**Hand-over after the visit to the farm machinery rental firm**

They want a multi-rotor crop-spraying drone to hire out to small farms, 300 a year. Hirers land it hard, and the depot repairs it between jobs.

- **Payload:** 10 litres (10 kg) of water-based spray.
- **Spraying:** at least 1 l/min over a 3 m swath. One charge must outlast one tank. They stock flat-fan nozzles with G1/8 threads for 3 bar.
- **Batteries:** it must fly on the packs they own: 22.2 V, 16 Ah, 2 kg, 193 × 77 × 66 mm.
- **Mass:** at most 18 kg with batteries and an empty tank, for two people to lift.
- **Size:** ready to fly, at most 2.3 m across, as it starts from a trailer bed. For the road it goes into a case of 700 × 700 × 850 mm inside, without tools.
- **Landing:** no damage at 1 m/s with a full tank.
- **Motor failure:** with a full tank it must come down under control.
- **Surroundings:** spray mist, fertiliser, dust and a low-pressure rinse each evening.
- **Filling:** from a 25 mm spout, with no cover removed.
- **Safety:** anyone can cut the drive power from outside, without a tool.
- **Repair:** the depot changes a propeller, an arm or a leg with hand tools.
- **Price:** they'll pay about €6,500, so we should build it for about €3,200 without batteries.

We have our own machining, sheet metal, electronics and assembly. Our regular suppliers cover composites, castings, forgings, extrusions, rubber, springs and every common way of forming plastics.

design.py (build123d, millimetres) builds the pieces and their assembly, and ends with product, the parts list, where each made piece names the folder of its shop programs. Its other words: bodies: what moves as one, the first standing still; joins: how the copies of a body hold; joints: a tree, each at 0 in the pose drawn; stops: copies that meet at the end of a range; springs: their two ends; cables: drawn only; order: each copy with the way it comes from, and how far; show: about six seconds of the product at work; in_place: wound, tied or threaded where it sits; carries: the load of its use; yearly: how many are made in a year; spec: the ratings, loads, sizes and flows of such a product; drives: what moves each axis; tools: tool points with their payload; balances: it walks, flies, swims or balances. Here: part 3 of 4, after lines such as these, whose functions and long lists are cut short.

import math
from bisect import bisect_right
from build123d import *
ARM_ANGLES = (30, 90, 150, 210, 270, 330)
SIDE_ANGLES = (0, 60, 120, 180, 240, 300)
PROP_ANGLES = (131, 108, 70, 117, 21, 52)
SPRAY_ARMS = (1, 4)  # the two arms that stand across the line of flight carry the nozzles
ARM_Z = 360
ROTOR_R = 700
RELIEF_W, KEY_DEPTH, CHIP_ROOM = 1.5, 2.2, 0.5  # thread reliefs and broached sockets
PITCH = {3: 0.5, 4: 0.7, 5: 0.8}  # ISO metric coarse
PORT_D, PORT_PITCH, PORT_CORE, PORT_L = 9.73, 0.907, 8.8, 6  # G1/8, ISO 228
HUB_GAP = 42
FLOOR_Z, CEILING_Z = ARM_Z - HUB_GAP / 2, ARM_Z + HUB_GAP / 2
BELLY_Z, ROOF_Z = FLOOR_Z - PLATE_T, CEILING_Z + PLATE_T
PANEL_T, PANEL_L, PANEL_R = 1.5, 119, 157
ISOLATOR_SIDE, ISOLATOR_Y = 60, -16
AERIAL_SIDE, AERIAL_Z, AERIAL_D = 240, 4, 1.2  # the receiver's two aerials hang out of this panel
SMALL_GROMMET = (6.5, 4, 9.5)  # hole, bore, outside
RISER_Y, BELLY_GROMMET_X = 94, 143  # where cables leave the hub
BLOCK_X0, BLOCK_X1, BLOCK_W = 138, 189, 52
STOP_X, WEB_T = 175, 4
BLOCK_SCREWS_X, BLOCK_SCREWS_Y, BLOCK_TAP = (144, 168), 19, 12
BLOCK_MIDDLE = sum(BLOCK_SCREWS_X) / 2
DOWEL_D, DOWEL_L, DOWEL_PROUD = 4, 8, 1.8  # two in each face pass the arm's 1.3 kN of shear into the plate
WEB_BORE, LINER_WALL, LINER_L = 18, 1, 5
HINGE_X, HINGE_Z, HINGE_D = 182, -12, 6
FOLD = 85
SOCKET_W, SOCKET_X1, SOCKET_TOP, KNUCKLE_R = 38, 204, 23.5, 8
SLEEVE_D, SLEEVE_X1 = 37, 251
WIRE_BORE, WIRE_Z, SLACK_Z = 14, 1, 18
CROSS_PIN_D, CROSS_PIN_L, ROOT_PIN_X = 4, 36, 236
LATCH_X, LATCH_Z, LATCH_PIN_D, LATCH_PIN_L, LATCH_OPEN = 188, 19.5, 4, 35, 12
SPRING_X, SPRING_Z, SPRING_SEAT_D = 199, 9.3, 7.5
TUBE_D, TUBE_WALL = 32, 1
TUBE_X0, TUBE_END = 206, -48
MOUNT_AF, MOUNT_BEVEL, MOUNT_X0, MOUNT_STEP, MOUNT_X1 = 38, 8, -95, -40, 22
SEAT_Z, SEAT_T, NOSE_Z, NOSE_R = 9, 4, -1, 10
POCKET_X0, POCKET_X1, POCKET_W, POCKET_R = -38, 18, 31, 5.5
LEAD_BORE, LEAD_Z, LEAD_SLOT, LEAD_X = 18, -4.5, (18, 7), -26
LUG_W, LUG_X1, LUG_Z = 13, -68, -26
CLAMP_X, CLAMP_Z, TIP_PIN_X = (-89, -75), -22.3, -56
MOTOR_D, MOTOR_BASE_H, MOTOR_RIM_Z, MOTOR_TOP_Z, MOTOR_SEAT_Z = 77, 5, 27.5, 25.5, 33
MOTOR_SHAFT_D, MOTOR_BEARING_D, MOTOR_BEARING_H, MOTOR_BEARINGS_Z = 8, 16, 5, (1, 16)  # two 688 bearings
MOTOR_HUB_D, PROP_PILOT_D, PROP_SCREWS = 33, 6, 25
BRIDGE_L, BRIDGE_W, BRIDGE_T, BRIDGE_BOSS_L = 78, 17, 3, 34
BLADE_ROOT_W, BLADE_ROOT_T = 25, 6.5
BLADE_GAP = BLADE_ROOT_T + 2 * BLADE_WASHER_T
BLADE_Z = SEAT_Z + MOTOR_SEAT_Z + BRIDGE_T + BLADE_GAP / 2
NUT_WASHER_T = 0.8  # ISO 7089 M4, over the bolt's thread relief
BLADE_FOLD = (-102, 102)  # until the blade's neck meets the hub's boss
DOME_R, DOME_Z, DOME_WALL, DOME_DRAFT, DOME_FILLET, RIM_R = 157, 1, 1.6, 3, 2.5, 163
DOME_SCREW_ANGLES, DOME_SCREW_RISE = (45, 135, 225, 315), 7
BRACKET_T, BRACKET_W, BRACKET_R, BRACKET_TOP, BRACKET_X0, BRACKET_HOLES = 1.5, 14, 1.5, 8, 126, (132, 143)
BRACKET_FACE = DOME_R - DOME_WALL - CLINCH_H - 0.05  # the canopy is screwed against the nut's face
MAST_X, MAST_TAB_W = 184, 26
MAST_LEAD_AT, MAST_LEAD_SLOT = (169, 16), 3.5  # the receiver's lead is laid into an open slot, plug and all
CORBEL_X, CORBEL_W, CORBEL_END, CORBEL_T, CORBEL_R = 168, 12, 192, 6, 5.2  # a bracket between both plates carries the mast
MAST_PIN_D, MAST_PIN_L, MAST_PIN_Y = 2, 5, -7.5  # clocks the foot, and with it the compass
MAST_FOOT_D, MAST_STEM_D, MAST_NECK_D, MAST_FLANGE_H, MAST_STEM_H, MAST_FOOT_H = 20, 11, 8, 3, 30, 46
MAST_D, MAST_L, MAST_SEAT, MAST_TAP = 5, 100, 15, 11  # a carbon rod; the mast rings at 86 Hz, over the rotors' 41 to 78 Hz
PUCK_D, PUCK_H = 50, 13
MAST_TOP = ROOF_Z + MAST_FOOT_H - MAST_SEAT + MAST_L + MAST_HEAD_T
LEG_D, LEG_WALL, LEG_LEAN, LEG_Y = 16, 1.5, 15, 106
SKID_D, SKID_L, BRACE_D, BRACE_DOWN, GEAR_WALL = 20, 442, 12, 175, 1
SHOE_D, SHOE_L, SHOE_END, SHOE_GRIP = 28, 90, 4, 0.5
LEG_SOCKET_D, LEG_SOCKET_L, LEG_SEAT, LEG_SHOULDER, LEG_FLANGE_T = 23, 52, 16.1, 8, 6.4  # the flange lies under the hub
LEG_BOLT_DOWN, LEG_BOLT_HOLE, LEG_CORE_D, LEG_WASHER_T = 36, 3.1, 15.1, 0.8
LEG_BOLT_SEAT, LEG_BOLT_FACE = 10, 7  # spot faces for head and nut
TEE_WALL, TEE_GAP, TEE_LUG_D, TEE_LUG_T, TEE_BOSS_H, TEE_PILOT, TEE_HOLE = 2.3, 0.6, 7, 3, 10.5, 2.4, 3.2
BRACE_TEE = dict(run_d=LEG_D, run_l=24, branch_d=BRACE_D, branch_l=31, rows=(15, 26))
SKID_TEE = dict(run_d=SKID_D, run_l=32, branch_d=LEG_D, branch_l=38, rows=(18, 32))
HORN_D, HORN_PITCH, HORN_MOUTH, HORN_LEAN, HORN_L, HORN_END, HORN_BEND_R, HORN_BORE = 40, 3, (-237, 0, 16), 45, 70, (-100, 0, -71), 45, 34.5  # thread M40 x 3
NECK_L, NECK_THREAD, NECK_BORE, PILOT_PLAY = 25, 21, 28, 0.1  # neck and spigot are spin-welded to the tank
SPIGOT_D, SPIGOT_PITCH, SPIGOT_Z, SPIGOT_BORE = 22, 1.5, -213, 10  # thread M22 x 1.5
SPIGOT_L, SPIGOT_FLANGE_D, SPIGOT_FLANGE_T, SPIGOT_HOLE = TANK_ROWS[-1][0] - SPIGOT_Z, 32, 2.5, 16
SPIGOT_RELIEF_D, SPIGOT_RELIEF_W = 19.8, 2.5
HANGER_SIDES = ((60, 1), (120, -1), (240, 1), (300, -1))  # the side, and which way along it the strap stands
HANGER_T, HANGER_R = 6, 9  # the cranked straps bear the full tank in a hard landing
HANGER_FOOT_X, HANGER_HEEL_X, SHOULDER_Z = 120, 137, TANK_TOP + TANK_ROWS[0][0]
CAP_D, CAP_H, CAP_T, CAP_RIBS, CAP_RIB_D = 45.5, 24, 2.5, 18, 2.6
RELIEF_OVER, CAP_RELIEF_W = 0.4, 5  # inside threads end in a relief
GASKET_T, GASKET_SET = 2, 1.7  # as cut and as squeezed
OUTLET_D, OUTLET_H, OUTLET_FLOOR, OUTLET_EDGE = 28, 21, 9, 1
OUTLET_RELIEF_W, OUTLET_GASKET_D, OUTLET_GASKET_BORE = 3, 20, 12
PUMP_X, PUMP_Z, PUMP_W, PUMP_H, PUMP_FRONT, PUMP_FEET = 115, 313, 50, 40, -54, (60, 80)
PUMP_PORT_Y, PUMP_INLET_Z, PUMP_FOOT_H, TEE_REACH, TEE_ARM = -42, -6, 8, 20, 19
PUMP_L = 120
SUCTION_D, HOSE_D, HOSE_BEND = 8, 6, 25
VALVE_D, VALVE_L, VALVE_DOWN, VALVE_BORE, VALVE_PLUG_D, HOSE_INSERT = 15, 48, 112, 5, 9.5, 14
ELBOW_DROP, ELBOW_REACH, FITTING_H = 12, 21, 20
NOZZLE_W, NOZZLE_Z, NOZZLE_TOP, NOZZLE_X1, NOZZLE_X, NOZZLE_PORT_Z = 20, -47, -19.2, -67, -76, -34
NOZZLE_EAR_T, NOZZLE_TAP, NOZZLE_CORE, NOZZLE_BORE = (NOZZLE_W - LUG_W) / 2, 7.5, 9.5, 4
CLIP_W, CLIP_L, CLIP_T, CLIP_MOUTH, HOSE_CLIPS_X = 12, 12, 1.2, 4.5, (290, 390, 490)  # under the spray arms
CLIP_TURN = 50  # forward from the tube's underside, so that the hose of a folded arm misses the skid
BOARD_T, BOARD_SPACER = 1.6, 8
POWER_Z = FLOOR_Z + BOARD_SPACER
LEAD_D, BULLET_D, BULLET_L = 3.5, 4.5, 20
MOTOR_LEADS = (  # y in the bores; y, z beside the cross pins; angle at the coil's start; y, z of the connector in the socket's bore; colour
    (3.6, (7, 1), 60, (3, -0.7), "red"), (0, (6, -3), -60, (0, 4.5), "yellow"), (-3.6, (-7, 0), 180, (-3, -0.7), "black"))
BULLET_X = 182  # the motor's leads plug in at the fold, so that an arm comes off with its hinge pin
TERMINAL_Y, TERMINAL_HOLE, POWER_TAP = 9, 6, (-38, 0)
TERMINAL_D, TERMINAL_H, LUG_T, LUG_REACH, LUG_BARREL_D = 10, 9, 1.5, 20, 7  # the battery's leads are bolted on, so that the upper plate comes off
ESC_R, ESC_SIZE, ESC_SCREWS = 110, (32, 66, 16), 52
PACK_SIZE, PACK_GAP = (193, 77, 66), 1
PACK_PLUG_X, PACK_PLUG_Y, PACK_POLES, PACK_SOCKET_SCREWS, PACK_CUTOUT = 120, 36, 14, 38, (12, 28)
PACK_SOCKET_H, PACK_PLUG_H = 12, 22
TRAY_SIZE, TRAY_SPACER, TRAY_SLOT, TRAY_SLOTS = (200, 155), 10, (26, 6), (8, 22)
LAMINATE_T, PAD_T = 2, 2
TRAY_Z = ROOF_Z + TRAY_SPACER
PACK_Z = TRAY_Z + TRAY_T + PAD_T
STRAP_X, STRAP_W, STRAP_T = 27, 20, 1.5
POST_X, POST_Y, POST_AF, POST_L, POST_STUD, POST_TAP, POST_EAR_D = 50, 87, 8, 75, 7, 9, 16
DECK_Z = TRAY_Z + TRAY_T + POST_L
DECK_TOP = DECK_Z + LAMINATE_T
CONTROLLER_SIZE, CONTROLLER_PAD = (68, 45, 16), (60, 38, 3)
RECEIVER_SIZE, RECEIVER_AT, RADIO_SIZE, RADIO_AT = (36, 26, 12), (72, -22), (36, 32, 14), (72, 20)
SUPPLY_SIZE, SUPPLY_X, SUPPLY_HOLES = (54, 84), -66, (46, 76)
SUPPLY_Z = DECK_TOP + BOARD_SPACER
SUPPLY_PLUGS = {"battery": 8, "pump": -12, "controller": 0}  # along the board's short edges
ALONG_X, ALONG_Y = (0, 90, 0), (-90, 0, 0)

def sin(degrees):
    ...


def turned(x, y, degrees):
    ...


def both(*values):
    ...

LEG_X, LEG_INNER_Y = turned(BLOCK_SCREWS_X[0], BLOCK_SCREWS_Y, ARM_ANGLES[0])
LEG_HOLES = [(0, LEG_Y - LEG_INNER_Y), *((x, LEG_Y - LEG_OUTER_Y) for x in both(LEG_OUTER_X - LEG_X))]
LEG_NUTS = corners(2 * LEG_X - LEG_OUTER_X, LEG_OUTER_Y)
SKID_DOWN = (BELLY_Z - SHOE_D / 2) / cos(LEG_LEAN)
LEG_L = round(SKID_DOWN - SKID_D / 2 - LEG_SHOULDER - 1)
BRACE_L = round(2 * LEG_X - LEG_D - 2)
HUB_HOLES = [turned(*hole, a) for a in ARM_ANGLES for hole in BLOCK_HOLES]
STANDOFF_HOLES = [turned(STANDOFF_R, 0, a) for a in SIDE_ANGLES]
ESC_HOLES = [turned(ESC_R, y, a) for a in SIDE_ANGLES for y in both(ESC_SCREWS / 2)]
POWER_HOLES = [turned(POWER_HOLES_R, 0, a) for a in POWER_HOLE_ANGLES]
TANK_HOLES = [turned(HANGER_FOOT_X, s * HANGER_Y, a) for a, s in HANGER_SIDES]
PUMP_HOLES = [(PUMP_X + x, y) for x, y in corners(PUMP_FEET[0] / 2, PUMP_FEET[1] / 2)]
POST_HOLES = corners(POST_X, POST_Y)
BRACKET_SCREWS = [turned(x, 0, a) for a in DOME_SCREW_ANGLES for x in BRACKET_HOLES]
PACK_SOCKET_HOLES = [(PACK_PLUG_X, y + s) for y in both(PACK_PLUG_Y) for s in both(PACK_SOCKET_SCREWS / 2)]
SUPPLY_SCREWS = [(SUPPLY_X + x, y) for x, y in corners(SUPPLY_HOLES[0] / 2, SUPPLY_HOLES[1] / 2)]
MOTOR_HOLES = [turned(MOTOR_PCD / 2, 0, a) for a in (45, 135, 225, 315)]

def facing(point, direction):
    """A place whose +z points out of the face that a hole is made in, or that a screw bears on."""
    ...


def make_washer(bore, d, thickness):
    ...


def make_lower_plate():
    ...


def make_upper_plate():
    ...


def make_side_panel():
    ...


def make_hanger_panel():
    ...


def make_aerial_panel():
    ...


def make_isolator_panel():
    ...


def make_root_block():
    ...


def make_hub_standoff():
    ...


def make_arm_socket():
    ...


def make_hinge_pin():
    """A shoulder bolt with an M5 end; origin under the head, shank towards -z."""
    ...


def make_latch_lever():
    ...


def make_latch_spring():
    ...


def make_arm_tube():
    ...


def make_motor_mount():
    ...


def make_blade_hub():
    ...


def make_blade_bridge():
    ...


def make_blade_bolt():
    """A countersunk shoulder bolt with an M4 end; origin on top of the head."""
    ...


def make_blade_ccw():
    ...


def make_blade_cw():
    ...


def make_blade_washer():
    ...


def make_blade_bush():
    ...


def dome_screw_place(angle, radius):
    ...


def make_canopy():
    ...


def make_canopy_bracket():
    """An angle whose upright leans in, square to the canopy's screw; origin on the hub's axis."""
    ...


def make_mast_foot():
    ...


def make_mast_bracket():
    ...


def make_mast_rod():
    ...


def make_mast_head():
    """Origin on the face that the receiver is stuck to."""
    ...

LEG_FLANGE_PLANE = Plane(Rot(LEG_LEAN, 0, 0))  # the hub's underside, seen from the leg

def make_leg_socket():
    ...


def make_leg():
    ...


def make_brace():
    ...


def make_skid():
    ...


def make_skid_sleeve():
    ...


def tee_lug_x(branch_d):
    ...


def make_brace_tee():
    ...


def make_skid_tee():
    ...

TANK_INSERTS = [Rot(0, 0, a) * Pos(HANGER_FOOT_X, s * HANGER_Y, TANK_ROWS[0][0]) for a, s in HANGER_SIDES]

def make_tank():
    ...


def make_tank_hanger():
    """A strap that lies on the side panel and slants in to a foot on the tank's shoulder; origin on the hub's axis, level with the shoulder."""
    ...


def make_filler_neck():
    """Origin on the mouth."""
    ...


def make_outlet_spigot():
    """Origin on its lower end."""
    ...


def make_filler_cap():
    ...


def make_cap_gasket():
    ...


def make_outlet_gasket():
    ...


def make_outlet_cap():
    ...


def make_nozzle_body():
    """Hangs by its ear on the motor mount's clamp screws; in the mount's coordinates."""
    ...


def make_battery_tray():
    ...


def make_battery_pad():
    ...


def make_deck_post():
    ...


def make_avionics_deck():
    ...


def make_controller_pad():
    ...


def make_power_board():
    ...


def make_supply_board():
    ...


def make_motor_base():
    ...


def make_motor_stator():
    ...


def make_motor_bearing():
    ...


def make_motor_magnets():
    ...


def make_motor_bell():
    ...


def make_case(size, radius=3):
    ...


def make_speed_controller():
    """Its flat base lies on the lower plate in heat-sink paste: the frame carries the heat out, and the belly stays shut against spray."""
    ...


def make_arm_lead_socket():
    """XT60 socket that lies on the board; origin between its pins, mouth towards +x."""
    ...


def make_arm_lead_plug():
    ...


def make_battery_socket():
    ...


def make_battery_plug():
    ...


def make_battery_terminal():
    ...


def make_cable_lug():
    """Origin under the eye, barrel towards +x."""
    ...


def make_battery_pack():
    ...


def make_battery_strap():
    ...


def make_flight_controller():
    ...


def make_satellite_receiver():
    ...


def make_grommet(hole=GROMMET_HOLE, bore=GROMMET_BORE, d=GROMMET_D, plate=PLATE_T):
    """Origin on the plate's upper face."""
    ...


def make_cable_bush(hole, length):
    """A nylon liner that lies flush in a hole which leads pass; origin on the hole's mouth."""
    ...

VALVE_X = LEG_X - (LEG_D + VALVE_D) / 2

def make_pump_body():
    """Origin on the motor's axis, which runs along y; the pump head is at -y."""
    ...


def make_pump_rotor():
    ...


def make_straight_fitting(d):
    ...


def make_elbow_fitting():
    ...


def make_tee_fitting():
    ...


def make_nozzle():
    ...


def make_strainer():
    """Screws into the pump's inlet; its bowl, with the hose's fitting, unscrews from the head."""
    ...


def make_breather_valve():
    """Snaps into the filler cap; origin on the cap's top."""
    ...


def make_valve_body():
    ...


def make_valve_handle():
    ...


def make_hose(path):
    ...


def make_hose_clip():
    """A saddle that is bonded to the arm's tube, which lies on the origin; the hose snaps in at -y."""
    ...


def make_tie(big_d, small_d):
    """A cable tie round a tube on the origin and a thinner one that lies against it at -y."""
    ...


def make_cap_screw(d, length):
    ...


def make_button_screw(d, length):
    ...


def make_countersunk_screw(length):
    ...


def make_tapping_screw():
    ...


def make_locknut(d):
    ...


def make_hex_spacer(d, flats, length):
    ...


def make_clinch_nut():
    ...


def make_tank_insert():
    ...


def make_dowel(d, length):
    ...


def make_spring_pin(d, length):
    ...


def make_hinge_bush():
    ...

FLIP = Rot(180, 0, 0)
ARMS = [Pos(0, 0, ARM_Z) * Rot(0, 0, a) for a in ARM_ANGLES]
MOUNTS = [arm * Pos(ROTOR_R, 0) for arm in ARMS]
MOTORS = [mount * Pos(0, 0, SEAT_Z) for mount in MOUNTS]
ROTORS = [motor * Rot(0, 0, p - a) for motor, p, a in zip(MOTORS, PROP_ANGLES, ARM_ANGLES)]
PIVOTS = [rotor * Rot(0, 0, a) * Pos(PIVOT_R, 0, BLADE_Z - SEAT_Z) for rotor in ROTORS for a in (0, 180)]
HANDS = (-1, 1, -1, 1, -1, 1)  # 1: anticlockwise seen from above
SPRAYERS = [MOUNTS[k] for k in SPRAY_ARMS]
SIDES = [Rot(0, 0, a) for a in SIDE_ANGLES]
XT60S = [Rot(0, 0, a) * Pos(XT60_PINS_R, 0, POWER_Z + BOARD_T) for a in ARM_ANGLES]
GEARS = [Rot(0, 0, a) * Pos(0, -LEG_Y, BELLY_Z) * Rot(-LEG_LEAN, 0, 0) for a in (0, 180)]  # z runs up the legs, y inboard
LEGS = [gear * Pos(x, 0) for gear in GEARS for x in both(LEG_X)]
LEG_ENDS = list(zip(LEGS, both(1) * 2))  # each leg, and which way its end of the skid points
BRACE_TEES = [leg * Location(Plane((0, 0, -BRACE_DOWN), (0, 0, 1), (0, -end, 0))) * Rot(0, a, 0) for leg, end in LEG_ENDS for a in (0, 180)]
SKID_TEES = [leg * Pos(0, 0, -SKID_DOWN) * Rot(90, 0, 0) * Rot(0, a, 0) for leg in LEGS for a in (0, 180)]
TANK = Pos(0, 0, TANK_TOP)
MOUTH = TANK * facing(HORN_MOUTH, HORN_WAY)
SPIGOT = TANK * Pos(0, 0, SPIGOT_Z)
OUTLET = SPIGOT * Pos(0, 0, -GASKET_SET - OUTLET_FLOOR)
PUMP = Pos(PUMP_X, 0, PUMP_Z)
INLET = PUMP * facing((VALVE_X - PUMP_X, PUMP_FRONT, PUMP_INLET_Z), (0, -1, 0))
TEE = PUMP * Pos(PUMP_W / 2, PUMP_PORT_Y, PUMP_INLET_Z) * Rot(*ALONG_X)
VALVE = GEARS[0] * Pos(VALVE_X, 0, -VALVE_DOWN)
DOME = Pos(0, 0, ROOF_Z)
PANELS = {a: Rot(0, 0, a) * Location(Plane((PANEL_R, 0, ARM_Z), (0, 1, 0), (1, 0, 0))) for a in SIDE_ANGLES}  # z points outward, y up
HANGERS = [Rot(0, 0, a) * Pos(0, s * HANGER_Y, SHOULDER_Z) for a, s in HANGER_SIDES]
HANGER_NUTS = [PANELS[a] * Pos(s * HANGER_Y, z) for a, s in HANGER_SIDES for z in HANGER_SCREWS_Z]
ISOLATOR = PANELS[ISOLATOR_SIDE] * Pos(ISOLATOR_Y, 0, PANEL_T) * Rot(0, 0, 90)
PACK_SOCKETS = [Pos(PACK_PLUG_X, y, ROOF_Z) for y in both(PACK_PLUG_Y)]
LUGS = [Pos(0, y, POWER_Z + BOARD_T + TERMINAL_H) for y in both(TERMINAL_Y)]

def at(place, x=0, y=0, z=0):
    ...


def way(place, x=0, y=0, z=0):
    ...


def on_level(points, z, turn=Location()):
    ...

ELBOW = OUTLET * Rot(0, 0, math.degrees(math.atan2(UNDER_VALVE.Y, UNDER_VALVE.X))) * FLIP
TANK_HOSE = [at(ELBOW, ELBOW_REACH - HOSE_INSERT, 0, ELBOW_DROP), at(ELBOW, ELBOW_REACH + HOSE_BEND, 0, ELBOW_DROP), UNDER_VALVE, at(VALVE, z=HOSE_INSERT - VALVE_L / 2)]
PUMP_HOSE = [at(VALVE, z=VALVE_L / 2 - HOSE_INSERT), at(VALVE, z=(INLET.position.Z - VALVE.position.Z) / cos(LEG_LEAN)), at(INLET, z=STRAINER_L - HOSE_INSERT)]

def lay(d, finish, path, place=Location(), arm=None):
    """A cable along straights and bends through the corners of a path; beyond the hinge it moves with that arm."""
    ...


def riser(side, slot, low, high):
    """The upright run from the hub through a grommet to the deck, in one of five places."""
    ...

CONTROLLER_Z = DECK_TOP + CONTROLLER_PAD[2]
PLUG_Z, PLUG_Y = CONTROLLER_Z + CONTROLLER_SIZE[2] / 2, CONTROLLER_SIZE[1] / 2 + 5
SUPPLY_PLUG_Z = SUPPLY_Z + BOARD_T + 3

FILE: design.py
def deck_leads():
    run, edge, puck_z = CEILING_Z - 15, SUPPLY_SIZE[1] / 2, MAST_TOP + PUCK_H / 2
    battery_x, pump_x, controller_x = (SUPPLY_X + SUPPLY_PLUGS[name] for name in ("battery", "pump", "controller"))
    to_board = lambda x, out: [(x, edge + out, SUPPLY_PLUG_Z), (x, edge, SUPPLY_PLUG_Z)]
    return [
        lay(4, "red rubber", [(*POWER_TAP, POWER_Z + BOARD_T), (*POWER_TAP, run), *riser(1, 2, run, SUPPLY_PLUG_Z), *to_board(battery_x, 18)]),
        lay(4, "black rubber", [(PUMP_X, PUMP_FRONT + PUMP_L, PUMP_Z), (PUMP_X, 80, PUMP_Z), (BELLY_GROMMET_X, 80, PUMP_Z), (BELLY_GROMMET_X, 2.5, PUMP_Z), (BELLY_GROMMET_X, 2.5, run),
                                (100, 18, run), (70, 78, run), (28, 100, run), *riser(1, 3, run, SUPPLY_PLUG_Z), *to_board(pump_x, 30)]),
        lay(3, "black rubber", [(MAST_X + PUCK_D / 2, 0, puck_z), (MAST_X + 36, 0, puck_z), (MAST_X + 36, 0, puck_z - 19), (MAST_X + 2, 4.5, puck_z - 26), (MAST_X - 2, 4.5, ROOF_Z + 65),
                                (*MAST_LEAD_AT, ROOF_Z + 35), (*MAST_LEAD_AT, BELLY_Z - 14), (BELLY_GROMMET_X, -2.5, BELLY_Z - 14), (BELLY_GROMMET_X, -2.5, run),
                                (100, -18, run), (70, -78, run), (28, -100, run), *riser(-1, 0, run, PLUG_Z), (22, -PLUG_Y - 15, PLUG_Z), (22, -PLUG_Y, PLUG_Z)]),
        lay(3, "grey plastic", [(controller_x, -edge, SUPPLY_PLUG_Z), (controller_x, -edge - 14, SUPPLY_PLUG_Z), (-22, -edge - 14, PLUG_Z), (-22, -PLUG_Y, PLUG_Z)]),
        *(lay(2, "grey plastic", [(x - size[0] / 2, y * 0.7, DECK_TOP + 8), (CONTROLLER_SIZE[0] / 2, y * 0.7, DECK_TOP + 8)]) for (x, y), size in ((RECEIVER_AT, RECEIVER_SIZE), (RADIO_AT, RADIO_SIZE))),
    ]


def spray_hose(k, side):
    """6 x 4 polyurethane hose from the tee, inside the leg and the tank's hanger, past the fold and along the arm to the nozzle."""
    start, high = at(TEE, 0, side * TEE_ARM, TEE_REACH), BELLY_Z - 15
    y, z = turned(0, -(TUBE_D + HOSE_D) / 2 - CLIP_T, -side * CLIP_TURN)
    beside, port = -side * (SOCKET_W / 2 + HOSE_D), ROTOR_R + MOUNT_X0 - FITTING_H
    path = [start, (start.X, side * 87, start.Z), (LEG_X + 4, side * 87, high), (82, side * 90, high), (74, side * 124, high),
            *(at(ARMS[k], *point) for point in ((152, beside, high - ARM_Z), (215, beside, -30), (SLEEVE_X1 + 24, y, z), (HOSE_CLIPS_X[-1] + 42, y, z),
                                                (port - 10, 0, NOZZLE_PORT_Z), (port, 0, NOZZLE_PORT_Z)))]
    return lay(HOSE_D, "clear", path, arm=k)


# ================================================================ assembly
if __name__ == "__main__":
    button_m3x5, button_m3x6, button_m3x10 = (make_button_screw(3, length) for length in (5, 6, 10))
    button_m4x6, button_m4x8, button_m4x10, button_m4x12 = (make_button_screw(4, length) for length in (6, 8, 10, 12))
    cap_m3x12, cap_m3x16, cap_m3x25 = (make_cap_screw(3, length) for length in (12, 16, 25))
    cap_m4x8, cap_m4x12, cap_m4x16 = (make_cap_screw(4, length) for length in (8, 12, 16))
    cap_m5x16, cap_m5x8 = make_cap_screw(5, 16), make_cap_screw(5, 8)
    nut_m3, nut_m4, nut_m5 = (make_locknut(d) for d in (3, 4, 5))
    tapping_screw, prop_screw = make_tapping_screw(), make_countersunk_screw(20)
    board_spacer, tray_spacer = make_hex_spacer(3, 5.5, BOARD_SPACER), make_hex_spacer(4, 7, TRAY_SPACER)
    block, standoff, panel, grommet, controller = make_root_block(), make_hub_standoff(), make_side_panel(), make_grommet(), make_speed_controller()
    lead_socket, lead_plug, battery_socket, battery_plug = make_arm_lead_socket(), make_arm_lead_plug(), make_battery_socket(), make_battery_plug()
    socket, bush, hinge_pin, lever, spring = make_arm_socket(), make_hinge_bush(), make_hinge_pin(), make_latch_lever(), make_latch_spring()
    latch_pin, tube, cross_pin, mount = make_dowel(LATCH_PIN_D, LATCH_PIN_L), make_arm_tube(), make_spring_pin(CROSS_PIN_D, CROSS_PIN_L), make_motor_mount()
    base, stator, bearing, bell, magnets = make_motor_base(), make_motor_stator(), make_motor_bearing(), make_motor_bell(), make_motor_magnets()
    hub, bridge, bolt, washer, blade_cw, blade_ccw = make_blade_hub(), make_blade_bridge(), make_blade_bolt(), make_blade_washer(), make_blade_cw(), make_blade_ccw()
    leg_socket, leg, brace, skid, sleeve, brace_tee, skid_tee = make_leg_socket(), make_leg(), make_brace(), make_skid(), make_skid_sleeve(), make_brace_tee(), make_skid_tee()
    block_liner, socket_liner = make_cable_bush(WEB_BORE, LINER_L), make_cable_bush(WIRE_BORE, TUBE_X0 - STOP_X)
    mount_liner, bullet = make_cable_bush(LEAD_BORE, POCKET_X0 - TUBE_END), make_washer(LEAD_D, BULLET_D, BULLET_L)
    tank_insert, hanger, tank_washer, hanger_panel = make_tank_insert(), make_tank_hanger(), make_washer(5.3, 15, 1.2), make_hanger_panel()
    dowel, blade_bush, blade_nut_washer = make_dowel(DOWEL_D, DOWEL_L), make_blade_bush(), make_washer(4.3, 9, NUT_WASHER_T)
    terminal, lug = make_battery_terminal(), make_cable_lug()
    nozzle_body, nozzle, nozzle_fitting = make_nozzle_body(), make_nozzle(), make_straight_fitting(HOSE_D)
    hose_clip, valve_tie = make_hose_clip(), make_tie(LEG_D, VALVE_D)
    bracket, clinch_nut, canopy_washer = make_canopy_bracket(), make_clinch_nut(), make_washer(4.3, 12, 1)
    post, pack, strap = make_deck_post(), make_battery_pack(), make_battery_strap()
    leg_screws = [leg_place * Location(LEG_FLANGE_PLANE) * Pos(x, y, -LEG_FLANGE_T) * FLIP for leg_place, end in LEG_ENDS for x, y in (LEG_HOLES[0], LEG_HOLES[1 + (end > 0)])]
    leg_bolts, leg_washer = on_level(LEG_NUTS, BELLY_Z - LEG_FLANGE_T, FLIP), make_washer(4.3, 9, LEG_WASHER_T)
    free_holes = [hole for hole in HUB_HOLES if all(math.dist(hole, tuple(screw.position)[:2]) > 1 for screw in leg_screws)]
    clamp_screws = [[place * facing((x, LUG_W / 2 + NOZZLE_EAR_T * (k in SPRAY_ARMS), CLAMP_Z), (0, 1, 0)) for x in CLAMP_X] for k, place in enumerate(MOUNTS)]

    assembly = Compound(children=[
        Pos(0, 0, BELLY_Z) * make_lower_plate(),  # Lower plate-1
        *[place * clinch_nut for place in on_level(LEG_NUTS + PUMP_HOLES, FLOOR_Z)],  # Plate clinch nut
        Pos(0, 0, CEILING_Z) * make_upper_plate(),  # Upper plate-1
        *[PANELS[a] * panel for a in SIDE_ANGLES if a not in dict(HANGER_SIDES)],  # Side panel
        *[PANELS[a] * hanger_panel for a, s in HANGER_SIDES if s < 0],  # Hanger panel
        PANELS[AERIAL_SIDE] * make_aerial_panel(),  # Aerial panel-1
        PANELS[ISOLATOR_SIDE] * make_isolator_panel(),  # Isolator panel-1
        *[place * FLIP * clinch_nut for place in HANGER_NUTS],  # Panel clinch nut
        PANELS[AERIAL_SIDE] * Pos(0, AERIAL_Z, PANEL_T) * make_grommet(*SMALL_GROMMET, PANEL_T),  # Aerial grommet-1
        ISOLATOR * battery_socket,  # Isolator socket-1
        *[ISOLATOR * Pos(0, y, 2) * button_m3x10 for y in both(PACK_SOCKET_SCREWS / 2)],  # Isolator screw
        *[ISOLATOR * Pos(0, y, -PANEL_T) * FLIP * nut_m3 for y in both(PACK_SOCKET_SCREWS / 2)],  # Isolator nut
        ISOLATOR * Pos(0, 0, PACK_SOCKET_H) * battery_plug,  # Isolator plug-1
        *[arm * block for arm in ARMS],  # Root block
        *[arm * facing((BLOCK_MIDDLE, y, s * (HUB_GAP / 2 + DOWEL_PROUD)), (0, 0, -s)) * dowel for arm in ARMS for s in (-1, 1) for y in both(BLOCK_SCREWS_Y)],  # Block dowel
        *[place * standoff for place in on_level(STANDOFF_HOLES, FLOOR_Z)],  # Hub standoff
        *[place * button_m4x10 for place in on_level([*free_holes, *STANDOFF_HOLES, (CORBEL_X, 0)], BELLY_Z, FLIP)],  # Lower plate screw
        *[place * button_m4x10 for place in on_level([*HUB_HOLES, *STANDOFF_HOLES, (CORBEL_X, 0)], ROOF_Z)],  # Upper plate screw
        *[place * grommet for place in (Pos(BELLY_GROMMET_X, 0, FLOOR_Z), Pos(0, -RISER_Y, ROOF_Z), Pos(0, RISER_Y, ROOF_Z))],  # Grommet
        Pos(*MAST_LEAD_AT, ROOF_Z) * make_grommet(*SMALL_GROMMET),  # Mast grommet-1
        *[arm * facing((STOP_X, 0, WIRE_Z), (1, 0, 0)) * block_liner for arm in ARMS],  # Block cable bush
        *[place * board_spacer for place in on_level(POWER_HOLES, FLOOR_Z) + on_level(SUPPLY_SCREWS, DECK_TOP)],  # Board spacer
        *[place * button_m3x5 for place in on_level(POWER_HOLES, BELLY_Z, FLIP) + on_level(SUPPLY_SCREWS, DECK_Z, FLIP)],  # Spacer screw
        *[place * button_m3x5 for place in on_level(POWER_HOLES, POWER_Z + BOARD_T) + on_level(SUPPLY_SCREWS, SUPPLY_Z + BOARD_T)],  # Board screw
        Pos(0, 0, POWER_Z) * make_power_board(),  # Power board-1
        *[place * lead_socket for place in XT60S],  # Arm lead socket
        *[place * lead_plug for place in XT60S],  # Arm lead plug
        *[place * Pos(0, 0, -TERMINAL_H) * terminal for place in LUGS],  # Battery terminal
        *[place * lug for place in LUGS],  # Cable lug
        *[place * Pos(0, 0, LUG_T) * cap_m5x8 for place in LUGS],  # Terminal screw
        *[side * Pos(ESC_R, 0, FLOOR_Z) * controller for side in SIDES],  # Speed controller
        *[place * button_m3x6 for place in on_level(ESC_HOLES, BELLY_Z, FLIP)],  # Speed controller screw
        *[arm * socket for arm in ARMS],  # Arm socket
        *[arm * facing((STOP_X, 0, WIRE_Z), (-1, 0, 0)) * socket_liner for arm in ARMS],  # Socket cable bush
        *[arm * facing((HINGE_X, s * SOCKET_W / 2, HINGE_Z), (0, s, 0)) * bush for arm in ARMS for s in (-1, 1)],  # Hinge bush
        *[arm * facing((HINGE_X, BLOCK_W / 2, HINGE_Z), (0, 1, 0)) * hinge_pin for arm in ARMS],  # Hinge pin
        *[arm * facing((HINGE_X, -BLOCK_W / 2, HINGE_Z), (0, -1, 0)) * nut_m5 for arm in ARMS],  # Hinge nut
        *[arm * Pos(LATCH_X, 0, LATCH_Z) * lever for arm in ARMS],  # Latch lever
        *[arm * facing((LATCH_X, -LATCH_PIN_L / 2, LATCH_Z), (0, 1, 0)) * latch_pin for arm in ARMS],  # Latch pin
        *[arm * Pos(SPRING_X, 0, SPRING_Z) * spring for arm in ARMS],  # Latch spring
        *[arm * Pos(TUBE_X0, 0) * tube for arm in ARMS],  # Arm tube
        *[arm * Pos(x, 0, -CROSS_PIN_L / 2) * cross_pin for arm in ARMS for x in (ROOT_PIN_X, ROTOR_R + TIP_PIN_X)],  # Cross pin
        *[place * mount for place in MOUNTS],  # Motor mount
        *[place * facing((TUBE_END, 0, LEAD_Z), (-1, 0, 0)) * mount_liner for place in MOUNTS],  # Mount cable bush
        *[arm * facing((BULLET_X, *in_socket), (1, 0, 0)) * bullet for arm in ARMS for _, _, _, in_socket, _ in MOTOR_LEADS],  # Motor lead connector
        *[place * cap_m3x12 for k, pair in enumerate(clamp_screws) if k not in SPRAY_ARMS for place in pair],  # Clamp screw
        *[place * cap_m3x16 for k in SPRAY_ARMS for place in clamp_screws[k]],  # Long clamp screw
        *[motor * base for motor in MOTORS],  # Motor base
        *[motor * stator for motor in MOTORS],  # Motor stator
        *[motor * Pos(0, 0, z) * bearing for motor in MOTORS for z in MOTOR_BEARINGS_Z],  # Motor bearing
        *[rotor * bell for rotor in ROTORS],  # Motor bell
        *[rotor * magnets for rotor in ROTORS],  # Motor magnets
        *[motor * place * cap_m4x8 for motor in MOTORS for place in on_level(MOTOR_HOLES, -SEAT_T, FLIP)],  # Motor screw
        *[rotor * Pos(0, 0, MOTOR_SEAT_Z) * hub for rotor in ROTORS],  # Blade hub
        *[rotor * Pos(0, 0, BLADE_Z - SEAT_Z + BLADE_GAP / 2) * bridge for rotor in ROTORS],  # Blade bridge
        *[rotor * Pos(x, 0, BLADE_Z - SEAT_Z + BLADE_GAP / 2 + BRIDGE_T) * prop_screw for rotor in ROTORS for x in both(PROP_SCREWS / 2)],  # Propeller screw
        *[pivot * blade_cw for i, pivot in enumerate(PIVOTS) if HANDS[i // 2] < 0],  # Blade CW
        *[pivot * blade_ccw for i, pivot in enumerate(PIVOTS) if HANDS[i // 2] > 0],  # Blade CCW
        *[pivot * Pos(0, 0, -BLADE_ROOT_T / 2) * blade_bush for pivot in PIVOTS],  # Blade bush
        *[pivot * Pos(0, 0, z) * washer for pivot in PIVOTS for z in (-BLADE_GAP / 2, BLADE_ROOT_T / 2)],  # Blade washer
        *[pivot * Pos(0, 0, BLADE_GAP / 2 + BRIDGE_T) * bolt for pivot in PIVOTS],  # Blade bolt
        *[pivot * Pos(0, 0, -BLADE_GAP / 2 - BRIDGE_T) * FLIP * blade_nut_washer for pivot in PIVOTS],  # Blade nut washer
        *[pivot * Pos(0, 0, -BLADE_GAP / 2 - BRIDGE_T - NUT_WASHER_T) * FLIP * nut_m4 for pivot in PIVOTS],  # Blade nut
        *[place * leg_socket for place in LEGS],  # Leg socket
        *[place * leg_washer for place in leg_screws + leg_bolts],  # Leg socket washer
        *[place * Pos(0, 0, LEG_WASHER_T) * cap_m4x16 for place in leg_screws],  # Leg socket screw
        *[place * Pos(0, 0, LEG_WASHER_T) * cap_m4x12 for place in leg_bolts],  # Leg socket bolt
        *[place * Pos(0, 0, -LEG_SHOULDER - LEG_L) * leg for place in LEGS],  # Leg
        *[place * facing((end * LEG_BOLT_SEAT, 0, -LEG_BOLT_DOWN), (end, 0, 0)) * cap_m3x25 for place, end in LEG_ENDS],  # Leg bolt
        *[place * facing((-end * LEG_BOLT_SEAT, 0, -LEG_BOLT_DOWN), (-end, 0, 0)) * nut_m3 for place, end in LEG_ENDS],  # Leg nut
        *[gear * Pos(-BRACE_L / 2, 0, -BRACE_DOWN) * Rot(*ALONG_X) * brace for gear in GEARS],  # Brace
        *[gear * Pos(-SKID_L / 2, 0, -SKID_DOWN) * Rot(*ALONG_X) * skid for gear in GEARS],  # Skid
        *[gear * facing((end * (SKID_L / 2 + SHOE_END - SHOE_L), 0, -SKID_DOWN), (end, 0, 0)) * sleeve for gear in GEARS for end in (-1, 1)],  # Skid sleeve
        *[place * brace_tee for place in BRACE_TEES],  # Brace tee
        *[place * skid_tee for place in SKID_TEES],  # Skid tee
        *[place * Pos(tee_lug_x(BRACE_D), y, TEE_GAP / 2 + TEE_LUG_T) * tapping_screw for place in BRACE_TEES for y in BRACE_TEE["rows"]],  # Brace tee screw
        *[place * Pos(tee_lug_x(LEG_D), y, TEE_GAP / 2 + TEE_LUG_T) * tapping_screw for place in SKID_TEES for y in SKID_TEE["rows"]],  # Skid tee screw
        TANK * make_tank(),  # Tank-1
        *[TANK * place * tank_insert for place in TANK_INSERTS],  # Tank insert
        *[place * hanger for place in HANGERS],  # Tank hanger
        *[place * Pos(0, 0, PANEL_T + HANGER_T) * button_m4x12 for place in HANGER_NUTS],  # Hanger screw
        *[place * tank_washer for place in on_level(TANK_HOLES, SHOULDER_Z + HANGER_T)],  # Tank washer
        *[place * cap_m5x16 for place in on_level(TANK_HOLES, SHOULDER_Z + HANGER_T + 1.2)],  # Tank screw
        MOUTH * make_filler_neck(),  # Filler neck-1
        SPIGOT * make_outlet_spigot(),  # Outlet spigot-1
        MOUTH * make_cap_gasket(),  # Cap gasket-1
        MOUTH * Pos(0, 0, GASKET_SET + CAP_T - CAP_H) * make_filler_cap(),  # Filler cap-1
        MOUTH * Pos(0, 0, GASKET_SET + CAP_T) * make_breather_valve(),  # Breather valve-1
        SPIGOT * Pos(0, 0, -GASKET_SET) * make_outlet_gasket(),  # Outlet gasket-1
        OUTLET * make_outlet_cap(),  # Outlet cap-1
        ELBOW * make_elbow_fitting(),  # Outlet elbow-1
        Location() * make_hose(TANK_HOSE),  # Tank hose-1
        VALVE * make_valve_body(),  # Valve body-1
        VALVE * make_valve_handle(),  # Valve handle-1
        *[LEGS[1] * Pos(0, 0, z - VALVE_DOWN) * Rot(0, 0, -90) * valve_tie for z in both(VALVE_L / 2 - 8)],  # Valve tie
        Location() * make_hose(PUMP_HOSE),  # Pump hose-1
        INLET * make_strainer(),  # Strainer-1
        PUMP * make_pump_body(),  # Pump body-1
        PUMP * make_pump_rotor(),  # Pump rotor-1
        *[place * cap_m4x12 for place in on_level(PUMP_HOLES, BELLY_Z - PUMP_FOOT_H, FLIP)],  # Pump screw
        TEE * make_tee_fitting(),  # Pressure tee-1
        *[ARMS[k] * Location(Plane((x, 0, 0), (0, 1, 0), (1, 0, 0))) * Rot(0, 0, s * CLIP_TURN) * hose_clip for k, s in zip(SPRAY_ARMS, (-1, 1)) for x in HOSE_CLIPS_X],  # Hose clip
        *[place * nozzle_body for place in SPRAYERS],  # Nozzle body
        *[place * facing((MOUNT_X0, 0, NOZZLE_PORT_Z), (-1, 0, 0)) * nozzle_fitting for place in SPRAYERS],  # Nozzle fitting
        *[place * Pos(NOZZLE_X, 0, NOZZLE_Z) * FLIP * nozzle for place in SPRAYERS],  # Nozzle
        DOME * make_canopy(),  # Canopy-1
        *[DOME * Rot(0, 0, a) * bracket for a in DOME_SCREW_ANGLES],  # Canopy bracket
        *[DOME * dome_screw_place(a, BRACKET_FACE) * clinch_nut for a in DOME_SCREW_ANGLES],  # Bracket clinch nut
        *[place * button_m3x10 for place in on_level(BRACKET_SCREWS, ROOF_Z + BRACKET_T)],  # Bracket screw
        *[place * nut_m3 for place in on_level(BRACKET_SCREWS, CEILING_Z, FLIP)],  # Bracket nut
        *[DOME * dome_screw_place(a, DOME_R) * canopy_washer for a in DOME_SCREW_ANGLES],  # Canopy washer
        *[DOME * dome_screw_place(a, DOME_R + 1) * button_m4x8 for a in DOME_SCREW_ANGLES],  # Canopy screw
        Pos(MAST_X, 0, ROOF_Z) * make_mast_foot(),  # Mast foot-1
        Pos(0, 0, ARM_Z) * make_mast_bracket(),  # Mast bracket-1
        Pos(MAST_X, 0, CEILING_Z - CORBEL_T) * FLIP * cap_m4x16,  # Mast screw-1
        Pos(MAST_X, MAST_PIN_Y, CEILING_Z) * make_spring_pin(MAST_PIN_D, MAST_PIN_L),  # Mast pin-1
        Pos(MAST_X, 0, ROOF_Z + MAST_FOOT_H - MAST_SEAT) * make_mast_rod(),  # Mast rod-1
        Pos(MAST_X, 0, MAST_TOP) * make_mast_head(),  # Mast head-1
        Pos(MAST_X, 0, MAST_TOP) * make_satellite_receiver(),  # Satellite receiver-1
        *[place * battery_socket for place in PACK_SOCKETS],  # Battery socket
        *[place * button_m3x10 for place in on_level(PACK_SOCKET_HOLES, ROOF_Z + 2)],  # Battery socket screw
        *[place * nut_m3 for place in on_level(PACK_SOCKET_HOLES, CEILING_Z, FLIP)],  # Battery socket nut
        *[place * Pos(0, 0, PACK_SOCKET_H) * battery_plug for place in PACK_SOCKETS],  # Battery plug
        *[place * tray_spacer for place in on_level(POST_HOLES, ROOF_Z)],  # Tray spacer
        *[place * button_m4x6 for place in on_level(POST_HOLES, CEILING_Z, FLIP)],  # Tray spacer screw
        Pos(0, 0, TRAY_Z) * make_battery_tray(),  # Battery tray-1
        Pos(0, 0, PACK_Z - PAD_T) * make_battery_pad(),  # Battery pad-1
        *[Pos(0, y, PACK_Z) * pack for y in both((PACK_SIZE[1] + PACK_GAP) / 2)],  # Battery pack
        *[Pos(x, 0, TRAY_Z) * strap for x in both(STRAP_X)],  # Battery strap

        *[place * post for place in on_level(POST_HOLES, DECK_Z - POST_L)],  # Deck post
        Pos(0, 0, DECK_Z) * make_avionics_deck(),  # Avionics deck-1
        *[place * button_m4x8 for place in on_level(POST_HOLES, DECK_TOP)],  # Deck screw
        Pos(0, 0, DECK_TOP) * make_controller_pad(),  # Controller pad-1
        Pos(0, 0, CONTROLLER_Z) * make_flight_controller(),  # Flight controller-1
        Pos(*RECEIVER_AT, DECK_TOP) * make_case(RECEIVER_SIZE),  # Receiver-1
        Pos(*RADIO_AT, DECK_TOP) * make_case(RADIO_SIZE),  # Data radio-1
        Pos(SUPPLY_X, 0, SUPPLY_Z) * make_supply_board(),  # Supply board-1
    ])


# ================================================================ product
ABOVE, BELOW = (0, 0, 1), (0, 0, -1)
BLACK, BRIGHT = "black anodised", "aluminium"
MOTOR = "brushless outrunner motor 7010, 130 KV, 24 slots, 28 poles, 52 V, 35 A"
PUMP_UNIT = "diaphragm pump with DC motor 48 V 30 W, 1.5 l/min, 3 bar, inner bypass, G1/8 ports, on steel-sleeved rubber feet"
VALVE_UNIT = "push-in ball valve, 8 mm tube, quarter turn"


def copies(name, count, group=0):
    """The copies of one piece that belong to one arm, leg or side."""
    return [f"{name}-{group * count + i + 1}" for i in range(count)]


def made(name, material, finish, **more):
    return {name: {"folder": name.lower().replace(" ", "_"), "material": material, "finish": finish, **more}}


def unit(name, sold_as, material, finish, grams, **more):
    return {name: {"bought": sold_as, "material": material, "finish": finish, "grams": grams, **more}}


def standard(size, *names):
    return {name: {"bought": size, "finish": "stainless steel"} for name in names}


def thread(d, start, end, pitch=None, male=False):
    return {"male": male, "d": d, "pitch": pitch or PITCH[d], "from": list(start), "to": list(end)}


def spacer_threads(d, length):
    return [thread(d, (0, 0, z), (0, 0, length / 2)) for z in (0, length)]


def put(names, direction=ABOVE, travel=60, **more):
    return {"put": [names] if isinstance(names, str) else names, "from": list(direction), "travel": travel, **more}


def blade_name(i):
    return f"Blade {'CW' if HANDS[i // 2] < 0 else 'CCW'}-{i // 4 * 2 + i % 2 + 1}"


def motor_parts(k):
    return [f"Motor base-{k + 1}", f"Motor stator-{k + 1}", *copies("Motor bearing", 2, k)], [f"Motor bell-{k + 1}", f"Motor magnets-{k + 1}"]


def clamp_screw_names(k):
    return copies("Long clamp screw", 2, SPRAY_ARMS.index(k)) if k in SPRAY_ARMS else copies("Clamp screw", 2, k - sum(j < k for j in SPRAY_ARMS))


def arm_bodies(k):
    n, (fixed, turning) = k + 1, motor_parts(k)
    arm = [f"Arm socket-{n}", f"Socket cable bush-{n}", *copies("Hinge bush", 2, k), f"Latch pin-{n}", f"Latch spring-{n}", f"Arm tube-{n}", *copies("Cross pin", 2, k), f"Motor mount-{n}",
           f"Mount cable bush-{n}", *copies("Motor lead connector", 3, k), *clamp_screw_names(k), *fixed, *copies("Motor screw", 4, k)]
    if k in SPRAY_ARMS:
        j = SPRAY_ARMS.index(k)
        arm += [f"Nozzle body-{j + 1}", f"Nozzle fitting-{j + 1}", f"Nozzle-{j + 1}", *copies("Hose clip", len(HOSE_CLIPS_X), j)]
    rotor = [*turning, f"Blade hub-{n}", f"Blade bridge-{n}", *copies("Propeller screw", 2, k), *copies("Blade washer", 4, k), *copies("Blade bolt", 2, k),
             *copies("Blade nut washer", 2, k), *copies("Blade nut", 2, k)]
    return {f"arm {n}": arm, f"latch {n}": [f"Latch lever-{n}"], f"rotor {n}": rotor, **{f"blade {i + 1}": [blade_name(i), f"Blade bush-{i + 1}"] for i in (2 * k, 2 * k + 1)}}


def hinge(name, on, moves, point, axis, **more):
    return {"name": name, "type": "hinge", "on": on, "moves": moves, "at": list(point), "axis": list(axis), **more}


def arm_joints(k):
    n, arm = k + 1, ARMS[k]
    return [
        hinge(f"fold {n}", "frame", f"arm {n}", at(arm, HINGE_X, 0, HINGE_Z), way(arm, y=1), range=[0, FOLD], after={f"latch {n}": LATCH_OPEN}, lifted=True,
              holds_by=[f"Latch lever-{n}", f"Root block-{n}"]),
        hinge(f"latch {n}", f"arm {n}", f"latch {n}", at(arm, LATCH_X, 0, LATCH_Z), way(arm, y=1), range=[0, LATCH_OPEN]),
        hinge(f"rotor {n}", f"arm {n}", f"rotor {n}", MOTORS[k].position, (0, 0, HANDS[k])),
        *(hinge(f"blade {i + 1}", f"rotor {n}", f"blade {i + 1}", PIVOTS[i].position, (0, 0, HANDS[k]), range=list(BLADE_FOLD),
                holds_by=[f"Blade washer-{2 * i + 1}", blade_name(i)]) for i in (2 * k, 2 * k + 1)),
    ]


def arm_joins(k):
    n = k + 1
    return [
        *([bush, f"Arm socket-{n}", "press"] for bush in copies("Hinge bush", 2, k)),
        *([dowel, f"Root block-{n}", "press"] for dowel in copies("Block dowel", 4, k)),
        *([blade_name(i), f"Blade bush-{i + 1}", "overmould"] for i in (2 * k, 2 * k + 1)),
        [f"Block cable bush-{n}", f"Root block-{n}", "glue"],
        [f"Socket cable bush-{n}", f"Arm socket-{n}", "glue"],
        [f"Mount cable bush-{n}", f"Motor mount-{n}", "glue"],
        [f"Latch pin-{n}", f"Arm socket-{n}", "press"],
        [f"Arm tube-{n}", f"Arm socket-{n}", "glue"],
        [f"Arm tube-{n}", f"Motor mount-{n}", "clamp"],
        [f"Cross pin-{2 * k + 1}", f"Arm socket-{n}", "press"],
        [f"Cross pin-{2 * k + 2}", f"Motor mount-{n}", "press"],
        [f"Arm lead socket-{n}", "Power board-1", "solder"],
        [f"Arm lead plug-{n}", f"Arm lead socket-{n}", "press"],  # held by its sprung contacts, and pulled by hand
    ]


def gear_joins(i):
    joins = [[f"Leg-{i + 1}", f"Leg socket-{i + 1}", "glue"], [f"Skid sleeve-{i + 1}", f"Skid-{i // 2 + 1}", "press"]]
    for tee, tube in (("Brace tee", "Brace"), ("Skid tee", "Skid")):
        joins += [[half, held, "clamp"] for half in copies(tee, 2, i) for held in (f"Leg-{i + 1}", f"{tube}-{i // 2 + 1}")]
    return joins


def arm_steps(k):
    n, out, side = k + 1, way(ARMS[k], x=1), way(ARMS[k], y=1)
    steps = [put(f"Arm socket-{n}"), put(f"Socket cable bush-{n}", -out, 40), put(f"Hinge bush-{2 * k + 1}", -side, 20), put(f"Hinge bush-{2 * k + 2}", side, 20), put(f"Latch spring-{n}"), put(f"Latch lever-{n}"),
             put(f"Latch pin-{n}", side), put(f"Arm tube-{n}", out),
             {"group": f"mount {n}", "steps": [put(f"Motor mount-{n}"), put(f"Mount cable bush-{n}", -out, 65)]}, put(f"@mount {n}", out), put(copies("Cross pin", 2, k), BELOW)]
    if k in SPRAY_ARMS:
        j = SPRAY_ARMS.index(k) + 1
        steps += [{"group": f"nozzle {j}", "steps": [put(f"Nozzle body-{j}"), put(f"Nozzle fitting-{j}", -out, 20), put(f"Nozzle-{j}", BELOW, 20)]}, put(f"@nozzle {j}", side, 40)]
    # With both cross pins in, the motor's leads are drawn through to the socket's mouth; there they are plugged to the controller's before the arm is pinned.
    steps += [put(clamp_screw_names(k), side, 30), put(sum(motor_parts(k), [])), put(copies("Motor screw", 4, k), BELOW, 40), put(copies("Motor lead connector", 3, k), -out, 40)]
    return [{"group": f"arm {n}", "steps": steps}, put(f"Block cable bush-{n}", out, 30), put(f"@arm {n}", ABOVE, 80), put(f"Hinge pin-{n}", side, 65), put(f"Hinge nut-{n}", -side, 15)]


def propeller_steps(k):
    n, washers = k + 1, copies("Blade washer", 4, k)
    blades = [step for i in (2 * k, 2 * k + 1) for step in ({"group": f"blade {i + 1}", "steps": [put(f"Blade bush-{i + 1}"), put(blade_name(i))]}, put(f"@blade {i + 1}"))]
    steps = [put(f"Blade hub-{n}"), put(washers[::2]), *blades, put(washers[1::2]), put(f"Blade bridge-{n}"),
             put(copies("Blade bolt", 2, k)), put(copies("Blade nut washer", 2, k), BELOW, 20), put(copies("Blade nut", 2, k), BELOW, 20)]
    return [{"group": f"propeller {n}", "steps": steps}, put(f"@propeller {n}"), put(copies("Propeller screw", 2, k))]


def block_steps(k):
    dowels = copies("Block dowel", 4, k)
    return [{"group": f"block {k + 1}", "steps": [put(f"Root block-{k + 1}"), put(dowels[:2], BELOW, 15), put(dowels[2:], ABOVE, 15)]}, put(f"@block {k + 1}")]


HANGER_PANELS = ("Isolator panel-1", "Hanger panel-1", "Aerial panel-1", "Hanger panel-2")


def panel_steps(i):
    angle = HANGER_SIDES[i][0]
    out = way(PANELS[angle], z=1)
    more = {ISOLATOR_SIDE: [put("Isolator socket-1", out, 20), put(copies("Isolator screw", 2), out, 20), put(copies("Isolator nut", 2), -out, 20)], AERIAL_SIDE: [put("Aerial grommet-1", out, 20)]}
    return [{"group": f"panel {i + 1}", "steps": [put(HANGER_PANELS[i]), put(copies("Panel clinch nut", 2, i), -out, 10), *more.get(angle, [])]}, put(f"@panel {i + 1}")]


def leg_steps(i):
    place, end = LEG_ENDS[i]
    return [put(f"Leg-{i + 1}", way(place, z=-1)), put(f"Leg bolt-{i + 1}", way(place, x=end), 35), put(f"Leg nut-{i + 1}", way(place, x=-end), 12)]


def tee_steps(tube, places, side):
    """A tube is held against two legs, and the four halves close on it."""
    halves = range(4 * side, 4 * side + 4)
    steps = [put(f"{tube} tee-{i + 1}", way(places[i], z=1), 25) for i in halves]
    screws = [put(copies(f"{tube} tee screw", 2, i), way(places[i], z=1), 15) for i in halves]
    return [steps[0], steps[2 + (tube == "Brace")], put(f"{tube}-{side + 1}", way(places[halves[0]], z=-1), 40), steps[1], steps[3 - (tube == "Brace")], *screws]


def every(joint, count, value):
    return {f"{joint} {i + 1}": value for i in range(count)}


def stowed(k):
    """The propeller turned across its arm, and both blades laid back along the tube."""
    turn = (ARM_ANGLES[k] + 90 - PROP_ANGLES[k] + 90) % 180 - 90
    side = HANDS[k] * round(sin(PROP_ANGLES[k] + turn - ARM_ANGLES[k]))
    return {f"rotor {k + 1}": HANDS[k] * turn, f"blade {2 * k + 1}": 90 * side, f"blade {2 * k + 2}": -90 * side}


PORT_STUD = [thread(PORT_D, (0, 0, 0), (0, 0, -PORT_L), PORT_PITCH, male=True)]

product = {
    "name": "Six-rotor crop sprayer",
    "yearly": 300,
    "pieces": {
        **made("Lower plate", "aluminium 7075-T6", BLACK),
        **made("Upper plate", "aluminium 7075-T6", BLACK),
        **made("Side panel", "aluminium 5052-H32", BLACK),
        **made("Hanger panel", "aluminium 5052-H32", BLACK),
        **made("Aerial panel", "aluminium 5052-H32", BLACK),
        **made("Isolator panel", "aluminium 5052-H32", BLACK),
        **made("Tank hanger", "aluminium 5052-H32", BLACK),
        **made("Root block", "aluminium 6061-T6", BLACK),
        **made("Hub standoff", "aluminium 6061-T6", "red anodised"),
        **made("Arm socket", "aluminium 6061-T6", BRIGHT),
        **made("Hinge pin", "alloy steel 42CrMo4", "nickel"),
        **made("Latch lever", "aluminium 6061-T6", BRIGHT),
        **made("Latch spring", "stainless spring steel 301", "stainless steel"),
        **made("Arm tube", "aluminium 6061-T6", "grey anodised"),
        **made("Motor mount", "aluminium 6061-T6", BLACK),
        **made("Blade hub", "aluminium 6061-T6", BRIGHT),
        **made("Blade bridge", "aluminium 6061-T6", BRIGHT),
        **made("Blade bolt", "alloy steel 42CrMo4", "blackened steel"),
        **made("Blade CW", "PA6-GF30", "#2b2c30 plastic"),
        **made("Blade CCW", "PA6-GF30", "#2b2c30 plastic"),
        **made("Canopy", "ABS", "#ff7a0a paint"),
        **made("Canopy bracket", "aluminium 5052-H32", BLACK),
        **made("Mast foot", "aluminium 6061-T6", BLACK),
        **made("Mast bracket", "aluminium 6061-T6", BLACK),
        **made("Mast head", "aluminium 6061-T6", BLACK),
        **made("Leg socket", "aluminium A356", "black paint"),  # A356-T6
        **made("Leg", "aluminium 7075-T6", BLACK),
        **made("Brace", "aluminium 6061-T6", BLACK),
        **made("Skid", "aluminium 6061-T6", BLACK),
        **made("Skid sleeve", "rubber EPDM", "#e8403c plastic"),
        **made("Brace tee", "PA6-GF30", "black plastic"),
        **made("Skid tee", "PA6-GF30", "black plastic"),
        **made("Tank", "HDPE", "black plastic"),
        **made("Filler neck", "HDPE", "black plastic", threads=[thread(HORN_D, (0, 0, 0), (0, 0, -NECK_THREAD), HORN_PITCH, male=True)]),
        **made("Outlet spigot", "HDPE", "black plastic", threads=[thread(SPIGOT_D, (0, 0, 0), (0, 0, SPIGOT_L - SPIGOT_FLANGE_T - SPIGOT_RELIEF_W), SPIGOT_PITCH, male=True)]),
        **made("Filler cap", "PP", "#2c55c0 plastic", threads=[thread(HORN_D, (0, 0, 0), (0, 0, CAP_H - CAP_T - CAP_RELIEF_W), HORN_PITCH)]),
        **made("Cap gasket", "rubber EPDM", "black rubber"),
        **made("Outlet gasket", "rubber EPDM", "black rubber"),
        **made("Outlet cap", "acetal (POM)", "black plastic", threads=[thread(SPIGOT_D, (0, 0, OUTLET_H), (0, 0, OUTLET_FLOOR + OUTLET_RELIEF_W), SPIGOT_PITCH)]),
        **made("Nozzle body", "aluminium 6061-T6", BLACK),
        **made("Battery tray", "aluminium 7075-T6", BLACK),
        **made("Battery pad", "foam", "dark grey foam"),
        **made("Deck post", "aluminium 6061-T6", "red anodised", threads=[thread(4, (0, 0, -RELIEF_W), (0, 0, -POST_STUD), male=True), thread(4, (0, 0, POST_L), (0, 0, POST_L - POST_TAP))]),
        **made("Avionics deck", "phenolic laminate", "black plastic"),
        **made("Controller pad", "foam", "dark grey foam"),
        **made("Power board", "FR4", "green plastic"),
        **made("Supply board", "FR4", "green plastic"),
        **unit("Motor base", MOTOR, "aluminium", BLACK, 55, threads=[thread(4, (x, y, 0), (x, y, MOTOR_BASE_H)) for x, y in MOTOR_HOLES]),
        **unit("Motor stator", MOTOR, "copper on silicon steel", "copper", 170),
        **unit("Motor bearing", MOTOR, "bearing steel", "steel", 4),
        **unit("Motor bell", MOTOR, "aluminium and steel", BLACK, 75, threads=[thread(3, (x, 0, MOTOR_SEAT_Z), (x, 0, MOTOR_SEAT_Z - 8)) for x in both(PROP_SCREWS / 2)]),
        **unit("Motor magnets", MOTOR, "neodymium on steel", "nickel", 45),
        **unit("Speed controller", "brushless speed controller 12S 60 A, 100 V transistors and capacitors, potted on a flat base, with leads", "aluminium", "dark grey anodised", 95,
               threads=[thread(3, (0, y, 0), (0, y, 6)) for y in both(ESC_SCREWS / 2)]),
        **unit("Arm lead socket", "XT60PW board socket, 2 poles, 60 A", "PA6", "yellow plastic", 4),
        **unit("Arm lead plug", "XT60 keyed plug, 2 poles, 60 A", "PA6", "yellow plastic", 4),
        **unit("Battery socket", "anti-spark panel socket, 2 poles, 110 A, 300 A peak", "PA6", "yellow plastic", 22),
        **unit("Battery plug", "anti-spark keyed plug, 2 poles, 110 A, 300 A peak", "PA6", "yellow plastic", 24),
        **unit("Isolator socket", "anti-spark panel socket, 2 poles, 110 A, 300 A peak", "PA6", "yellow plastic", 22),
        **unit("Isolator plug", "anti-spark arming plug, both poles bridged, 110 A, 300 A peak", "PA6", "red plastic", 26),
        **unit("Battery terminal", "solder-in board terminal M5, tinned brass, 250 A", "brass", "tin", 5, threads=[thread(5, (0, 0, TERMINAL_H), (0, 0, 1))]),
        **unit("Cable lug", "tubular cable lug 10 mm2 for M5, tinned copper", "copper", "tin", 4),
        **unit("Mast rod", "pultruded carbon fibre rod 5 x 100", "carbon fibre", "dark grey plastic", 3),
        **unit("Mast pin", "slotted spring pin ISO 8752 2 x 5, stainless", "stainless steel", "stainless steel", 0.07),
        **unit("Block dowel", "hardened dowel pin ISO 8734 4 x 8, stainless C1", "stainless steel 420", "stainless steel", 0.8),
        **unit("Blade bush", "solid bronze bush 5 x 10 x 6.5, knurled outside", "bronze", "bronze", 3.4),
        **unit("Battery pack", "lithium polymer battery pack 6S 22.2 V 16 Ah 15 C, with protection board and thermistor", "lithium polymer", "#30343a plastic", 1990),
        **unit("Battery strap", "hook-and-loop battery strap 20 x 550", "fabric", "black fabric", 12, flexible=True),
        **unit("Flight controller", "multirotor flight controller 5 V 2 W, with gyros, accelerometers and barometer", "aluminium", "grey anodised", 85),
        **unit("Receiver", "radio control receiver 2.4 GHz, 5 V", "ABS", "black plastic", 14),
        **unit("Data radio", "telemetry radio 900 MHz, 5 V 1 W", "aluminium", "blue anodised", 30),
        **unit("Satellite receiver", "satellite receiver with compass, 5 V, 50 mm puck", "ABS", "dark grey plastic", 30),
        **unit("Grommet", "rubber grommet for a 16 mm hole, 16 x 12, 2 mm panel", "rubber", "black rubber", 1.2, flexible=True),
        **unit("Mast grommet", "slit rubber grommet for a 6.5 mm hole, 6.5 x 4, 2 mm panel", "rubber", "black rubber", 0.3, flexible=True),
        **unit("Aerial grommet", "rubber grommet for a 6.5 mm hole, 6.5 x 4, 1.5 mm panel", "rubber", "black rubber", 0.3, flexible=True),
        **unit("Block cable bush", "nylon cable bush 18 x 16 x 5", "PA66", "black plastic", 0.3),
        **unit("Socket cable bush", "nylon cable bush 14 x 12 x 31", "PA66", "black plastic", 1.4),
        **unit("Mount cable bush", "nylon cable bush 18 x 16 x 10", "PA66", "black plastic", 0.6),
        **unit("Motor lead connector", "bullet connector pair 3.5 mm, sleeved, 40 A", "brass", "black plastic", 1.3),
        **unit("Pump body", PUMP_UNIT, "PP and steel", "black plastic", 230, threads=[
            thread(PORT_D, (VALVE_X - PUMP_X, PUMP_FRONT, PUMP_INLET_Z), (VALVE_X - PUMP_X, PUMP_FRONT + 8, PUMP_INLET_Z), PORT_PITCH),
            thread(PORT_D, (PUMP_W / 2, PUMP_PORT_Y, PUMP_INLET_Z), (PUMP_W / 2 - 8, PUMP_PORT_Y, PUMP_INLET_Z), PORT_PITCH)]),
        **unit("Pump rotor", PUMP_UNIT, "copper on steel", "copper", 90),
        **unit("Valve body", VALVE_UNIT, "PBT", "black plastic", 12),
        **unit("Valve handle", VALVE_UNIT, "PBT", "#e8403c plastic", 4),
        **unit("Outlet elbow", "push-in elbow G1/8, 8 mm tube, 10 bar", "PBT and brass", "black plastic", 12, threads=PORT_STUD),
        **unit("Pressure tee", "push-in branch tee G1/8, 6 mm tube, 10 bar", "PBT and brass", "#2c55c0 plastic", 16, threads=PORT_STUD),
        **unit("Nozzle fitting", "push-in fitting G1/8, 6 mm tube, straight, 10 bar", "brass", "nickel", 14, threads=PORT_STUD),
        **unit("Nozzle", "flat-fan spray nozzle 110-015 with anti-drip valve, G1/8", "acetal", "green plastic", 5, threads=PORT_STUD),
        **unit("Breather valve", "combination duckbill and umbrella valve for a 6 mm hole, air in at 3 mbar, pressure relief at 30 mbar", "rubber EPDM", "black rubber", 0.3, flexible=True),
        **unit("Strainer", "pump inlet strainer with screw-off bowl, 50 mesh, G1/8 to push-in 8 mm tube", "PP", "black plastic", 14, threads=PORT_STUD),
        **unit("Tank hose", "polyurethane hose 8 x 6, 230 long", "TPU", "clear", 6, flexible=True, tube=SUCTION_D),
        **unit("Pump hose", "polyurethane hose 8 x 6, 100 long", "TPU", "clear", 3, flexible=True, tube=SUCTION_D),
        **unit("Hose clip", "bond-on saddle clip for 6 mm hose, nylon", "PA66", "black plastic", 0.4),
        **unit("Valve tie", "cable tie 2.5 x 100, nylon, 80 N", "PA66", "black plastic", 0.3, flexible=True),
